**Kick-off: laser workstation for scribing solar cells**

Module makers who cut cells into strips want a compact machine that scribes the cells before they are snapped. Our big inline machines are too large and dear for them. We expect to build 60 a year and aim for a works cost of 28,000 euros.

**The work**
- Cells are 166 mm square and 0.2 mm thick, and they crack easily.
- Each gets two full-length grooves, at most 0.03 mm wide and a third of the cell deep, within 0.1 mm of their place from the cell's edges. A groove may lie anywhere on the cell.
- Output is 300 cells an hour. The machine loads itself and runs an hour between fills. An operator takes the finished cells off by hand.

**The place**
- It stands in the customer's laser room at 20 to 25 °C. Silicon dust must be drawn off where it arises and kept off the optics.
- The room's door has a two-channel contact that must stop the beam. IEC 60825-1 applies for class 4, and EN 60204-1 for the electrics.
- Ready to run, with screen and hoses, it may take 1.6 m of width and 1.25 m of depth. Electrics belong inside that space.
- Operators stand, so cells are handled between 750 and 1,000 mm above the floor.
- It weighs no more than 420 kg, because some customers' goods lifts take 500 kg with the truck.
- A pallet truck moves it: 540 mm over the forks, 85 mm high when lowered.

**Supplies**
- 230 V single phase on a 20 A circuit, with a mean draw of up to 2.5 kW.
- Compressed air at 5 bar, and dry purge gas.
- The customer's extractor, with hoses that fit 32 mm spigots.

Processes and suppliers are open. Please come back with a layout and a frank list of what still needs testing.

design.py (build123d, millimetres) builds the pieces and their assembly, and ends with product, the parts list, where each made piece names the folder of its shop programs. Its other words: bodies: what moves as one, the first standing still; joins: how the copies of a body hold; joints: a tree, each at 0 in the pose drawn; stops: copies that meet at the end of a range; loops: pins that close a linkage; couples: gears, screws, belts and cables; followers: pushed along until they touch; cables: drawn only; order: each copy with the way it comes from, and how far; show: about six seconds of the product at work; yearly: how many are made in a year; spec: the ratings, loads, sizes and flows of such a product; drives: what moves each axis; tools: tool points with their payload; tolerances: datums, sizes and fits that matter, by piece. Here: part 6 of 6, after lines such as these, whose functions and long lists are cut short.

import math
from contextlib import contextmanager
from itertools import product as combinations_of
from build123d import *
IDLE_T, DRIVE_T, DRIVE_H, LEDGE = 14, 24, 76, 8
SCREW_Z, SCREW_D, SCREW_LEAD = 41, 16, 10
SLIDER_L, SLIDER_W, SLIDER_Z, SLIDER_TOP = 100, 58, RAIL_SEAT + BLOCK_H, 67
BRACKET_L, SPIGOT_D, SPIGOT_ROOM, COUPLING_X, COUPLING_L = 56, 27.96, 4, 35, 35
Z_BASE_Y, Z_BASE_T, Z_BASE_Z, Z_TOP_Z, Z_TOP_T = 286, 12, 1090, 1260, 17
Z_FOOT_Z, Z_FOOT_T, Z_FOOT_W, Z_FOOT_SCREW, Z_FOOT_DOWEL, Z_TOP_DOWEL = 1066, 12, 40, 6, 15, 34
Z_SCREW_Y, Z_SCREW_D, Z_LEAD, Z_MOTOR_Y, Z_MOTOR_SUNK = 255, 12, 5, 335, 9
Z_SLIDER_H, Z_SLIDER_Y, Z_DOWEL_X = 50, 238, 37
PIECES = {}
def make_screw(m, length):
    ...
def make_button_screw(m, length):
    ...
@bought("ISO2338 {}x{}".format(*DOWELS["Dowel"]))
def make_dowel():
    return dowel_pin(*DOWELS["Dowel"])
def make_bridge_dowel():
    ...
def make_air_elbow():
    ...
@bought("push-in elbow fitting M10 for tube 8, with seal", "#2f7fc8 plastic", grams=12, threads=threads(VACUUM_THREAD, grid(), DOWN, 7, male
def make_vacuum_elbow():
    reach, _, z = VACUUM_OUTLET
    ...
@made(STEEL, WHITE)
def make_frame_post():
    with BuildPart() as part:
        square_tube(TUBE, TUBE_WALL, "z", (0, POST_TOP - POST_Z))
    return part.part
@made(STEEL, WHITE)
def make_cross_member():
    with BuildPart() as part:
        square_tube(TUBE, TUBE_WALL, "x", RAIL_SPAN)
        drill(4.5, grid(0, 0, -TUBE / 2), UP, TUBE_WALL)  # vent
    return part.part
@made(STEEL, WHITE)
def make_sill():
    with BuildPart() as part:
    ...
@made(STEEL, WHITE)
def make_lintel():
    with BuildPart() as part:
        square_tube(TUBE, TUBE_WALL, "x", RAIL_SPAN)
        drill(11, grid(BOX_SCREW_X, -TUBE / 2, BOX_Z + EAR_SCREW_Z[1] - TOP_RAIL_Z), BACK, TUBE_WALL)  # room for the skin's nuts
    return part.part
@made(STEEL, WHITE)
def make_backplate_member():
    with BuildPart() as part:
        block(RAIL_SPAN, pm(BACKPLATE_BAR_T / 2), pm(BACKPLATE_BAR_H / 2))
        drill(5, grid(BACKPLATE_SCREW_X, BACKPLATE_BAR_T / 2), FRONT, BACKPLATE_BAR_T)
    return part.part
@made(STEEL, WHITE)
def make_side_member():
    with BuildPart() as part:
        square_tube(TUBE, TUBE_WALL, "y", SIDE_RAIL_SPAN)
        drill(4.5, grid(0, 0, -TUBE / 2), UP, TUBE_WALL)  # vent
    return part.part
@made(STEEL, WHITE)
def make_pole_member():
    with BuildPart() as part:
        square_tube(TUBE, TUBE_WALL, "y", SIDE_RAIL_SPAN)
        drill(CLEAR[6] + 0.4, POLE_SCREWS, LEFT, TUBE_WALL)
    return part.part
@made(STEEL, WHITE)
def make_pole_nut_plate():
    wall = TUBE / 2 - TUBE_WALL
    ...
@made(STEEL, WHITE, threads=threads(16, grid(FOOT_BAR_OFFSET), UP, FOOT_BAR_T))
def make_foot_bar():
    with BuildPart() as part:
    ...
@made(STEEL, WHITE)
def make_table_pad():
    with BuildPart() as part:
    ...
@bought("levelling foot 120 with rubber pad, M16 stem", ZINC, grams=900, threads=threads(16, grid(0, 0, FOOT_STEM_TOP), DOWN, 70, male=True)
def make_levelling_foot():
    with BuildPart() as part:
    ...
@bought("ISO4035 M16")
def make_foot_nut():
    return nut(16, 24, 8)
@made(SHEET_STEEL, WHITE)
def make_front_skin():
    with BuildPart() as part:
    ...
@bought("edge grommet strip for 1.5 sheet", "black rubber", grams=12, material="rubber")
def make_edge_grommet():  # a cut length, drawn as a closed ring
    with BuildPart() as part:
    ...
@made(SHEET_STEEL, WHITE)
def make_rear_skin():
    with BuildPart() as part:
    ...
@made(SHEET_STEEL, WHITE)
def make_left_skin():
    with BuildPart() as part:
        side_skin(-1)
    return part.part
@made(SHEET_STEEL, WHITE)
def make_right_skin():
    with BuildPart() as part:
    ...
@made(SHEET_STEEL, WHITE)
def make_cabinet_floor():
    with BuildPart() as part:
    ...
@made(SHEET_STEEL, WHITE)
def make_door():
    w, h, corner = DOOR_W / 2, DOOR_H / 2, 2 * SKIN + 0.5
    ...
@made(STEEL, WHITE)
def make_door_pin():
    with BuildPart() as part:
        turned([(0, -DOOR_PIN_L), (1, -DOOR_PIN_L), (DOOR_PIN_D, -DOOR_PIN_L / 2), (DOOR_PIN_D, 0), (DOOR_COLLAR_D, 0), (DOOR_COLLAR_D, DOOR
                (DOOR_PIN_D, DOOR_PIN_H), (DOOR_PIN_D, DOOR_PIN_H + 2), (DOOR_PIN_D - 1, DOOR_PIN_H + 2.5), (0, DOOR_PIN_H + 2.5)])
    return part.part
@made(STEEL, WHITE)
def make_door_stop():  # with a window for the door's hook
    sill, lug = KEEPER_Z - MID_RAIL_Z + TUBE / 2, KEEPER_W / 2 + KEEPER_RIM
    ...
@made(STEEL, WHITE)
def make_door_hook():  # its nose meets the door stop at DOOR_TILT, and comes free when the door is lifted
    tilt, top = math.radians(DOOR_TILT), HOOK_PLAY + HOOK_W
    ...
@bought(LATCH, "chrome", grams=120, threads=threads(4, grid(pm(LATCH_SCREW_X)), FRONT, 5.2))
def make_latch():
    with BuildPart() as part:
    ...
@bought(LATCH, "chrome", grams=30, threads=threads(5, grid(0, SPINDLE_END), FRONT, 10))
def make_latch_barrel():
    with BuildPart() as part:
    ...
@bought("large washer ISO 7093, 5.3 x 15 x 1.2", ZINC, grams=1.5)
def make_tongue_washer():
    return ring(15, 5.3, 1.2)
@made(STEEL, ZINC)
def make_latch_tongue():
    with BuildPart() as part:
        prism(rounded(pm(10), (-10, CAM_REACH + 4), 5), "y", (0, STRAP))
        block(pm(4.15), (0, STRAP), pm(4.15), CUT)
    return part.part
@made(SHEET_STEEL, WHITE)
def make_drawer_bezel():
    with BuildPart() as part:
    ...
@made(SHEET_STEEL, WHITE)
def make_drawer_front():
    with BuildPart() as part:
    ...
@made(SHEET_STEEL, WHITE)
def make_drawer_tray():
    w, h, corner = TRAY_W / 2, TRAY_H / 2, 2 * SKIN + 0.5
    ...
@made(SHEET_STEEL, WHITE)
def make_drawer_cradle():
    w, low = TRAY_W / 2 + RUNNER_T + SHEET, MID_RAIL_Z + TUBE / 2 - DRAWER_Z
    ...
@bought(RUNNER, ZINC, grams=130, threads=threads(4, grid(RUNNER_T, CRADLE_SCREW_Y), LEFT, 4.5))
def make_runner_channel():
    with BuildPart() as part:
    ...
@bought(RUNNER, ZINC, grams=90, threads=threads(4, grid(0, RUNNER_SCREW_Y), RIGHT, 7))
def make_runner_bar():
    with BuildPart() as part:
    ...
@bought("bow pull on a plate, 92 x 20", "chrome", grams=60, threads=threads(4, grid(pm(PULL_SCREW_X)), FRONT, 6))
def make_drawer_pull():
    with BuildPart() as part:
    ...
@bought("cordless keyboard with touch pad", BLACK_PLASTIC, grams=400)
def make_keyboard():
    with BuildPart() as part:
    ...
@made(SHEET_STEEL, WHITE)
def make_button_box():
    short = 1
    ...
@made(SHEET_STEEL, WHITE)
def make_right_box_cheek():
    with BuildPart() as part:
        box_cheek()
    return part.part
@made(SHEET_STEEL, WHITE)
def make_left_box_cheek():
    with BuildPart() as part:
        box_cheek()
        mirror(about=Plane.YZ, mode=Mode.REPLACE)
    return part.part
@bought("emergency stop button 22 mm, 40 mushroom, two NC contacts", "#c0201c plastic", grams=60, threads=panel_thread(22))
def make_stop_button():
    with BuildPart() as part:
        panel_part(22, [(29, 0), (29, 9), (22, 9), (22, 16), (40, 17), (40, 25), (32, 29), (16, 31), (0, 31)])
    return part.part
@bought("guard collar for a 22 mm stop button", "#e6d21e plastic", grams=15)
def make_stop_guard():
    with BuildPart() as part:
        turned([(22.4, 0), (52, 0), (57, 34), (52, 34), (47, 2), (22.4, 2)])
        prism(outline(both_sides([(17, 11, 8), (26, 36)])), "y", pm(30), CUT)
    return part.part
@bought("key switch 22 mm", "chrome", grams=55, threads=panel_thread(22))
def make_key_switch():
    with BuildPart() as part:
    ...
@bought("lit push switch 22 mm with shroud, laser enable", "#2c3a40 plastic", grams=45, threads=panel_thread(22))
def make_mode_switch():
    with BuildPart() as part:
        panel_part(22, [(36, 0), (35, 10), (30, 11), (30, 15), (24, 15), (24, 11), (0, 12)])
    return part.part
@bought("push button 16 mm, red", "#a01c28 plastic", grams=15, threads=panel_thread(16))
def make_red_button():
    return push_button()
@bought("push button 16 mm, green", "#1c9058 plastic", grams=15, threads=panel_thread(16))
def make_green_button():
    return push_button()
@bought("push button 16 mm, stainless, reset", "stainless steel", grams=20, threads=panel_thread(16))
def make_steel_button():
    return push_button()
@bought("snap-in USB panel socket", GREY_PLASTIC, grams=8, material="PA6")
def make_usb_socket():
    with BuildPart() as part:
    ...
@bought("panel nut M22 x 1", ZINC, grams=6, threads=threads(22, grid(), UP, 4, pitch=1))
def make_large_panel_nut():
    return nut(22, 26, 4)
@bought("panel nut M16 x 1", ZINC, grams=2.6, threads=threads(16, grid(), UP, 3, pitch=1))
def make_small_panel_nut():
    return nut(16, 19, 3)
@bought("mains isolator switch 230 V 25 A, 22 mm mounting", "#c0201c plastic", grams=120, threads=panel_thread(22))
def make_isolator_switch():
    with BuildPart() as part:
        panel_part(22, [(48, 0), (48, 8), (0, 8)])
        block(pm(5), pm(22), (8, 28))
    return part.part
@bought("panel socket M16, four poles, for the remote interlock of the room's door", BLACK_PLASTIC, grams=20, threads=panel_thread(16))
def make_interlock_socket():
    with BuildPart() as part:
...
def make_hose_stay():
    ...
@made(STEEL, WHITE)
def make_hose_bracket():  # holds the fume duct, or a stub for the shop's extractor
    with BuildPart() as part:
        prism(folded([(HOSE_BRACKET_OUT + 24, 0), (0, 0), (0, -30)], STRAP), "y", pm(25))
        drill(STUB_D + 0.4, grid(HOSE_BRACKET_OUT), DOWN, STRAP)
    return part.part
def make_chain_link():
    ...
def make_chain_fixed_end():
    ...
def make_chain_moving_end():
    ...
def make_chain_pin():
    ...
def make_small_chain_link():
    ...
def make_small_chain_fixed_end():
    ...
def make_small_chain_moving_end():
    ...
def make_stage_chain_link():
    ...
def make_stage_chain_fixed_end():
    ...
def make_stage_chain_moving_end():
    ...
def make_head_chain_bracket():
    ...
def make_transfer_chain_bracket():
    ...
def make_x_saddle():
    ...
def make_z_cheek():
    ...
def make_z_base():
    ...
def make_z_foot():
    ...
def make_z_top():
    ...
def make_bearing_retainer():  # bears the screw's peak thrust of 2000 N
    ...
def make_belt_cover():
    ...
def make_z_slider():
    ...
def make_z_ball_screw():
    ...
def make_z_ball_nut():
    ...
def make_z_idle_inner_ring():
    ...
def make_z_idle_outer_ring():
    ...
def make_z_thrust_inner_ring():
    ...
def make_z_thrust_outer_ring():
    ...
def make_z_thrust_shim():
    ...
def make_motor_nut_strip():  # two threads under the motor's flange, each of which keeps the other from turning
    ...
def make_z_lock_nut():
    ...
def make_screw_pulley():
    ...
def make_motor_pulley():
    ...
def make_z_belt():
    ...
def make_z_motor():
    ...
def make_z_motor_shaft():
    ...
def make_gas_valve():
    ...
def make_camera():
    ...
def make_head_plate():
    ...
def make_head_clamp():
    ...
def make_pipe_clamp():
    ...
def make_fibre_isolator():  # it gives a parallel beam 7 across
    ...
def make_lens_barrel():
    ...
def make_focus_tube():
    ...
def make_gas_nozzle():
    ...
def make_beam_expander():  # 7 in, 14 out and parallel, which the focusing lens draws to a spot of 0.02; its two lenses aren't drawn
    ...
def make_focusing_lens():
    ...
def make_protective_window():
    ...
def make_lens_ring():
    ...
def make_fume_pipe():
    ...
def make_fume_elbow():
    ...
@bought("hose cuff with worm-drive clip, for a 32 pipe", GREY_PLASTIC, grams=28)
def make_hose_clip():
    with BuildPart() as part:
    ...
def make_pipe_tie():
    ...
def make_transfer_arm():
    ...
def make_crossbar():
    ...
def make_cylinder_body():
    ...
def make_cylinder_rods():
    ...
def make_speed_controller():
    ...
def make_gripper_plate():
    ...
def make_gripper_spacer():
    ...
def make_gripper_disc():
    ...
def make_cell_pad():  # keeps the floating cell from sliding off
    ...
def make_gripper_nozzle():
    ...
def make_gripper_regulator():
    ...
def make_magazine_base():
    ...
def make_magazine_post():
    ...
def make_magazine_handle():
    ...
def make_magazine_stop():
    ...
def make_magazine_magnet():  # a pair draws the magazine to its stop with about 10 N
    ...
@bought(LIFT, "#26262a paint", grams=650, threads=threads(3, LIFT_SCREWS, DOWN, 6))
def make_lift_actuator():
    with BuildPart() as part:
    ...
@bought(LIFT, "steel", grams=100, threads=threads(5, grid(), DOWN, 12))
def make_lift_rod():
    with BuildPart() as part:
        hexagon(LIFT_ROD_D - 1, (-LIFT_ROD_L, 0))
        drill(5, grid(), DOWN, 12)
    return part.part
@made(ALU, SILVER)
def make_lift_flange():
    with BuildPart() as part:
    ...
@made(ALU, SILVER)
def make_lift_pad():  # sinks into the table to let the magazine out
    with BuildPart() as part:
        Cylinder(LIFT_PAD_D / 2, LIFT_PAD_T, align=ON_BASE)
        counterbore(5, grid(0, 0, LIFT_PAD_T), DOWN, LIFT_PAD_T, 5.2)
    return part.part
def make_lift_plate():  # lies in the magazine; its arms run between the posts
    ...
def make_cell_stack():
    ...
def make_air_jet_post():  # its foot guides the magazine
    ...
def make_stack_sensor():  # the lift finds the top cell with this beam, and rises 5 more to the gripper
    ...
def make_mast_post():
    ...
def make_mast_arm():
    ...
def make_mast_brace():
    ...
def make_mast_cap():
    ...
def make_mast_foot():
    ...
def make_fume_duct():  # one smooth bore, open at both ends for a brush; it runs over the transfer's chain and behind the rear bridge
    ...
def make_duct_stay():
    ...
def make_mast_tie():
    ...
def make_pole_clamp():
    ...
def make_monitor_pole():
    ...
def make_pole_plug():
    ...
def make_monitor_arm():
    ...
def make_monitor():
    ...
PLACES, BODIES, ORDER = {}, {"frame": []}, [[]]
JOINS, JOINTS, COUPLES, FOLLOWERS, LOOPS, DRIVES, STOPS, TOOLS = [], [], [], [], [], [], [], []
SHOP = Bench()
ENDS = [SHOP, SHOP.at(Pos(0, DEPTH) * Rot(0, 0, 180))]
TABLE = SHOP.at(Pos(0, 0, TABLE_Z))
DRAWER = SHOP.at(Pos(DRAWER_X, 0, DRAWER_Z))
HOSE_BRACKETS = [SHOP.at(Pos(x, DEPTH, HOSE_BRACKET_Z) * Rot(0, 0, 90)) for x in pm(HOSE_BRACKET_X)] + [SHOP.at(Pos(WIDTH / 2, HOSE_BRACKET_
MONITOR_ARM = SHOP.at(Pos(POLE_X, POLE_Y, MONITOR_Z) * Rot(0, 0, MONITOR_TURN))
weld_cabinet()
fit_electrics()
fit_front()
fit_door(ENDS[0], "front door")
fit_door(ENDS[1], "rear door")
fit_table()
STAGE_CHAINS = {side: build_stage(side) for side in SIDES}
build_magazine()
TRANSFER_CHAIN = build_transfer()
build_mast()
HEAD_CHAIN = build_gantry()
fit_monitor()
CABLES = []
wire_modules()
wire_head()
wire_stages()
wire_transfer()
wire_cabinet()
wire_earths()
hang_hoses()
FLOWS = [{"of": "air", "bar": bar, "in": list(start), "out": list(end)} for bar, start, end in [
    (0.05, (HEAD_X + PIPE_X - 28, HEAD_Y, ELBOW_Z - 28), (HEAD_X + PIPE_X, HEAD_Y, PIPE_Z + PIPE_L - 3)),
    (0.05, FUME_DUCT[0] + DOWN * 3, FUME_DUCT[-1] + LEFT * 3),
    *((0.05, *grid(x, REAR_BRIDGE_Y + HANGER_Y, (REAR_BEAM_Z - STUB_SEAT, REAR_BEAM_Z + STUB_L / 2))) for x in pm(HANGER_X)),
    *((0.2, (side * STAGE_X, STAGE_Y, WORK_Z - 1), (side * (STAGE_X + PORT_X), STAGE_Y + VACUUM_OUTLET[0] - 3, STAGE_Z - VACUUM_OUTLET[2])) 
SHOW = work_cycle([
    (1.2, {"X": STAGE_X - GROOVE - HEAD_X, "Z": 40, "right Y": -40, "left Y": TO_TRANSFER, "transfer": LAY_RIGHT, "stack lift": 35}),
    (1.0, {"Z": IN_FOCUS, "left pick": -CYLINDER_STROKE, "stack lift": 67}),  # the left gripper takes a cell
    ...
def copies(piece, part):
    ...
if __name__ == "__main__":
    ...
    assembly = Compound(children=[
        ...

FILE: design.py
        *copies("Slider", make_slider()),  # Slider
        *copies("Y ball screw", make_y_ball_screw()),  # Y ball screw
        *copies("Ball nut", make_ball_nut()),  # Ball nut
        *copies("Drive plate", make_drive_plate()),  # Drive plate
        *copies("Buffer", make_buffer()),  # Buffer
        *copies("Thrust outer ring", make_thrust_outer_ring()),  # Thrust outer ring
        *copies("Thrust inner ring", make_thrust_inner_ring()),  # Thrust inner ring
        *copies("Lock nut", make_lock_nut()),  # Lock nut
        *copies("Thrust shim", make_thrust_shim()),  # Thrust shim
        *copies("Idle outer ring", make_idle_outer_ring()),  # Idle outer ring
        *copies("Idle inner ring", make_idle_inner_ring()),  # Idle inner ring
        *copies("Idle plate", make_idle_plate()),  # Idle plate
        *copies("Motor bracket", make_motor_bracket()),  # Motor bracket
        *copies("Coupling", make_coupling()),  # Coupling
        *copies("Servo motor", make_servo_motor()),  # Servo motor
        *copies("Servo shaft", make_servo_shaft()),  # Servo shaft
        *copies("Lead plug", make_lead_plug()),  # Lead plug
        *copies("Y cover", make_y_cover()),  # Y cover
        *copies("Motor hood", make_motor_hood()),  # Motor hood
        *copies("Axis sensor", make_axis_sensor()),  # Axis sensor
        *copies("Sensor flag", make_sensor_flag()),  # Sensor flag
        *copies("Stage saddle", make_stage_saddle()),  # Stage saddle
        *copies("Jack mount", make_jack_mount()),  # Jack mount
        *copies("Jack nut", make_jack_nut()),  # Jack nut
        *copies("Jack bolt", make_jack_bolt()),  # Jack bolt
        *copies("Stage chain fixed end", make_stage_chain_fixed_end()),  # Stage chain fixed end
        *copies("Stage chain link", make_stage_chain_link()),  # Stage chain link
        *copies("Stage chain moving end", make_stage_chain_moving_end()),  # Stage chain moving end
        *copies("Stage plate", make_stage_plate()),  # Stage plate
        *copies("Chuck body", make_chuck_body()),  # Chuck body
        *copies("Chuck plate", make_chuck_plate()),  # Chuck plate
        *copies("Magazine stop", make_magazine_stop()),  # Magazine stop
        *copies("Magazine magnet", make_magazine_magnet()),  # Magazine magnet
        *copies("Air jet post", make_air_jet_post()),  # Air jet post
        *copies("Air elbow", make_air_elbow()),  # Air elbow
        *copies("Stack sensor", make_stack_sensor()),  # Stack sensor
        *copies("Magazine base", make_magazine_base()),  # Magazine base
        *copies("Magazine post", make_magazine_post()),  # Magazine post
        *copies("Magazine handle", make_magazine_handle()),  # Magazine handle
        *copies("Lift plate", make_lift_plate()),  # Lift plate
        *copies("Cell stack", make_cell_stack()),  # Cell stack
        *copies("Upright shoe", make_upright_shoe()),  # Upright shoe
        *copies("Rear upright", make_rear_upright()),  # Rear upright
        *copies("Upright cap", make_upright_cap()),  # Upright cap
        *copies("Bridge dowel", make_bridge_dowel()),  # Bridge dowel
        *copies("Beam", make_beam()),  # Beam
        *copies("Hose ring", make_hose_ring()),  # Hose ring
        *copies("Port stub", make_port_stub()),  # Port stub
        *copies("Hose stay", make_hose_stay()),  # Hose stay
        *copies("Transfer body", make_transfer_body()),  # Transfer body
        *copies("Transfer rail", make_transfer_rail()),  # Transfer rail
        *copies("Transfer ball screw", make_transfer_ball_screw()),  # Transfer ball screw
        *copies("Transfer cover", make_transfer_cover()),  # Transfer cover
        *copies("Transfer arm", make_transfer_arm()),  # Transfer arm
        *copies("Crossbar", make_crossbar()),  # Crossbar
        *copies("Gripper regulator", make_gripper_regulator()),  # Gripper regulator
        *copies("Cylinder body", make_cylinder_body()),  # Cylinder body
        *copies("Cylinder rods", make_cylinder_rods()),  # Cylinder rods
        *copies("Speed controller", make_speed_controller()),  # Speed controller
        *copies("Gripper plate", make_gripper_plate()),  # Gripper plate
        *copies("Gripper spacer", make_gripper_spacer()),  # Gripper spacer
        *copies("Gripper disc", make_gripper_disc()),  # Gripper disc
        *copies("Gripper nozzle", make_gripper_nozzle()),  # Gripper nozzle
        *copies("Cell pad", make_cell_pad()),  # Cell pad
        *copies("Tray post", make_tray_post()),  # Tray post
        *copies("Chain tray", make_chain_tray()),  # Chain tray
        *copies("Transfer chain bracket", make_transfer_chain_bracket()),  # Transfer chain bracket
        *copies("Small chain fixed end", make_small_chain_fixed_end()),  # Small chain fixed end
        *copies("Small chain link", make_small_chain_link()),  # Small chain link
        *copies("Small chain moving end", make_small_chain_moving_end()),  # Small chain moving end
        *copies("Mast foot", make_mast_foot()),  # Mast foot
        *copies("Mast post", make_mast_post()),  # Mast post
        *copies("Mast arm", make_mast_arm()),  # Mast arm
        *copies("Mast brace", make_mast_brace()),  # Mast brace
        *copies("Mast cap", make_mast_cap()),  # Mast cap
        *copies("Duct stay", make_duct_stay()),  # Duct stay
        *copies("Fume duct", make_fume_duct()),  # Fume duct
        *copies("Mast tie", make_mast_tie()),  # Mast tie
        *copies("Front upright", make_front_upright()),  # Front upright
        *copies("X body", make_x_body()),  # X body
        *copies("X rail", make_x_rail()),  # X rail
        *copies("X ball screw", make_x_ball_screw()),  # X ball screw
        *copies("Buffer spacer", make_buffer_spacer()),  # Buffer spacer
        *copies("X cover", make_x_cover()),  # X cover
        *copies("Z ball screw", make_z_ball_screw()),  # Z ball screw
        *copies("Z ball nut", make_z_ball_nut()),  # Z ball nut
        *copies("X saddle", make_x_saddle()),  # X saddle
        *copies("Z cheek", make_z_cheek()),  # Z cheek
        *copies("Z base", make_z_base()),  # Z base
        *copies("Z rail", make_z_rail()),  # Z rail
        *copies("Z slider", make_z_slider()),  # Z slider
        *copies("Z idle outer ring", make_z_idle_outer_ring()),  # Z idle outer ring
        *copies("Z idle inner ring", make_z_idle_inner_ring()),  # Z idle inner ring
        *copies("Z foot", make_z_foot()),  # Z foot
        *copies("Camera", make_camera()),  # Camera
        *copies("Z top", make_z_top()),  # Z top
        *copies("Z motor", make_z_motor()),  # Z motor
        *copies("Z motor shaft", make_z_motor_shaft()),  # Z motor shaft
        *copies("Motor nut strip", make_motor_nut_strip()),  # Motor nut strip
        *copies("Z thrust outer ring", make_z_thrust_outer_ring()),  # Z thrust outer ring
        *copies("Z thrust inner ring", make_z_thrust_inner_ring()),  # Z thrust inner ring
        *copies("Z thrust shim", make_z_thrust_shim()),  # Z thrust shim
        *copies("Z lock nut", make_z_lock_nut()),  # Z lock nut
        *copies("Bearing retainer", make_bearing_retainer()),  # Bearing retainer
        *copies("Motor pulley", make_motor_pulley()),  # Motor pulley
        *copies("Screw pulley", make_screw_pulley()),  # Screw pulley
        *copies("Z belt", make_z_belt()),  # Z belt
        *copies("Belt cover", make_belt_cover()),  # Belt cover
        *copies("Gas valve", make_gas_valve()),  # Gas valve
        *copies("Head plate", make_head_plate()),  # Head plate
        *copies("Head clamp", make_head_clamp()),  # Head clamp
        *copies("Fibre isolator", make_fibre_isolator()),  # Fibre isolator
        *copies("Gas nozzle", make_gas_nozzle()),  # Gas nozzle
        *copies("Protective window", make_protective_window()),  # Protective window
        *copies("Lens ring", make_lens_ring()),  # Lens ring
        *copies("Focus tube", make_focus_tube()),  # Focus tube
        *copies("Focusing lens", make_focusing_lens()),  # Focusing lens
        *copies("Lens barrel", make_lens_barrel()),  # Lens barrel
        *copies("Beam expander", make_beam_expander()),  # Beam expander
        *copies("Pipe clamp", make_pipe_clamp()),  # Pipe clamp
        *copies("Fume pipe", make_fume_pipe()),  # Fume pipe
        *copies("Fume elbow", make_fume_elbow()),  # Fume elbow
        *copies("Pipe tie", make_pipe_tie()),  # Pipe tie
        *copies("Head chain bracket", make_head_chain_bracket()),  # Head chain bracket
        *copies("Chain fixed end", make_chain_fixed_end()),  # Chain fixed end
        *copies("Chain link", make_chain_link()),  # Chain link
        *copies("Chain pin", make_chain_pin()),  # Chain pin
        *copies("Chain moving end", make_chain_moving_end()),  # Chain moving end
        *copies("Pole clamp", make_pole_clamp()),  # Pole clamp
        *copies("Monitor pole", make_monitor_pole()),  # Monitor pole
        *copies("Monitor arm", make_monitor_arm()),  # Monitor arm
        *copies("Pole plug", make_pole_plug()),  # Pole plug
        *copies("Monitor", make_monitor()),  # Monitor
        *copies("Button screw M3x6", make_button_screw(3, 6)),  # Button screw M3x6
        *copies("Button screw M4x6", make_button_screw(4, 6)),  # Button screw M4x6
        *copies("Button screw M4x8", make_button_screw(4, 8)),  # Button screw M4x8
        *copies("Cap screw M3x6", make_screw(3, 6)),  # Cap screw M3x6
        *copies("Cap screw M3x8", make_screw(3, 8)),  # Cap screw M3x8
        *copies("Cap screw M3x10", make_screw(3, 10)),  # Cap screw M3x10
        *copies("Cap screw M4x12", make_screw(4, 12)),  # Cap screw M4x12
        *copies("Cap screw M4x16", make_screw(4, 16)),  # Cap screw M4x16
        *copies("Cap screw M4x20", make_screw(4, 20)),  # Cap screw M4x20
        *copies("Cap screw M4x30", make_screw(4, 30)),  # Cap screw M4x30
        *copies("Cap screw M5x10", make_screw(5, 10)),  # Cap screw M5x10
        *copies("Cap screw M5x12", make_screw(5, 12)),  # Cap screw M5x12
        *copies("Cap screw M5x16", make_screw(5, 16)),  # Cap screw M5x16
        *copies("Cap screw M5x20", make_screw(5, 20)),  # Cap screw M5x20
        *copies("Cap screw M5x30", make_screw(5, 30)),  # Cap screw M5x30
        *copies("Cap screw M5x40", make_screw(5, 40)),  # Cap screw M5x40
        *copies("Cap screw M5x75", make_screw(5, 75)),  # Cap screw M5x75
        *copies("Cap screw M6x20", make_screw(6, 20)),  # Cap screw M6x20
        *copies("Cap screw M6x25", make_screw(6, 25)),  # Cap screw M6x25
        *copies("Cap screw M8x16", make_screw(8, 16)),  # Cap screw M8x16
        *copies("Cap screw M8x25", make_screw(8, 25)),  # Cap screw M8x25
        *copies("Cap screw M10x40", make_screw(10, 40)),  # Cap screw M10x40
    ])

product = {
    "name": "Gantry laser scribing workstation",
    "yearly": 60,
    "pieces": PIECES,
    "bodies": BODIES,
    "joins": JOINS,
    "joints": JOINTS,
    "stops": STOPS,
    "loops": LOOPS,
    "couples": COUPLES,
    "followers": FOLLOWERS,
    "drives": DRIVES,
    "tools": TOOLS,  # the payloads are estimates
    "tolerances": {"together": [["Upright shoe", "Table"]]} | {
        piece: {"general": "ISO 2768-mK", "features": [{"at": at, "size": fit, "position": 0.05, "ra": 0.8}]} for piece, at, fit in (
            ("Drive plate", [DRIVE_T / 2, 0, SCREW_Z], "H7"), ("Idle plate", [-5, 0, SCREW_Z], "JS7"), ("Slider", [SLIDER_L / 2 - 5, 0, SCREW_Z], "H7"),
            ("Motor bracket", [0, 0, BRACKET_L - 2], "H7"), ("Z top", [0, 0, Z_TOP_T / 2], "H7"), ("Z foot", [0, 0, Z_FOOT_T - 4], "JS7"),
            ("Z slider", [0, Z_SCREW_Y - Z_SLIDER_Y, 0], "H7"))},
    # 230 V, 20 A: cord (3 x 2.5 mm2), isolator, breaker, filter, terminal row; from there the 24 V supply (1.2 A), the computer (0.7 A) and the contactors. 17.2 A in all.
    # 230 V switched, 15.3 A: two 25 A contactors in series, then a fuse each for the five servo drives (2.8 A) and the laser source (1.3 A).
    # With all drives at their 9 A peak the mains give 48 A for some 30 ms; the breaker trips at once only from 100 A.
    # Earth: from the cord to the terminal row, and from there by a wire each to the cabinet, both doors and the table; each motor lead has an earth core.
    # 24 V, 10 A: power supply to the safety relay, four fans (1.3 A) and monitor (0.8 A); interface board (1 A), stepper driver (3 A) and the Z drive's brake output through the safety relay.
    # Servo drives 1 to 5 feed left Y, right Y, transfer, X and Z, each by a motor lead (4 x 0.75 mm2) and an encoder lead; those of Z run in the head chain.
    # The Z brake (0.3 A) has two more cores in its motor's lead: the Z drive opens it only while it gives torque.
    # The gas valve, the valve island and the start relay of the shop's extractor hang on the board's outputs; the fifteen axis sensors and the reed switches on its inputs.
    # The stop button, the key switch and the remote interlock (two channels each) go to the safety relay. It drops both contactors, the drives' torque,
    # the source's interlock and the board, and tells the computer. It closes again only on the steel reset button, and only if both mirror contacts have closed.
    # The laser enable switch lies in series with the source's interlock at the relay's terminals, so the axes can be set up with the beam locked off.
    # The other buttons, the stack's beam and the ejectors (valves and vacuum switch) go to the motion card in the computer, which leads the drives,
    # the stepper driver, the board and the source. The camera has its own lead to the computer, through the head chain.
    # Air, 5 bar: gland, regulator; from there an ejector for each chuck, and the valve island: two cylinders (throttled at each port),
    # two grippers (1 bar, twin regulator) and the jets (0.1 bar, jet regulator). Purge gas, which keeps dust off the window: its own gland, gas valve, nozzle.
    "cables": CABLES,
    "order": ORDER[0],
    "show": SHOW,
    "spec": {"grams": 360000, "volts": 230, "watts": 2500, "flows": FLOWS},  # the mass is an estimate
}
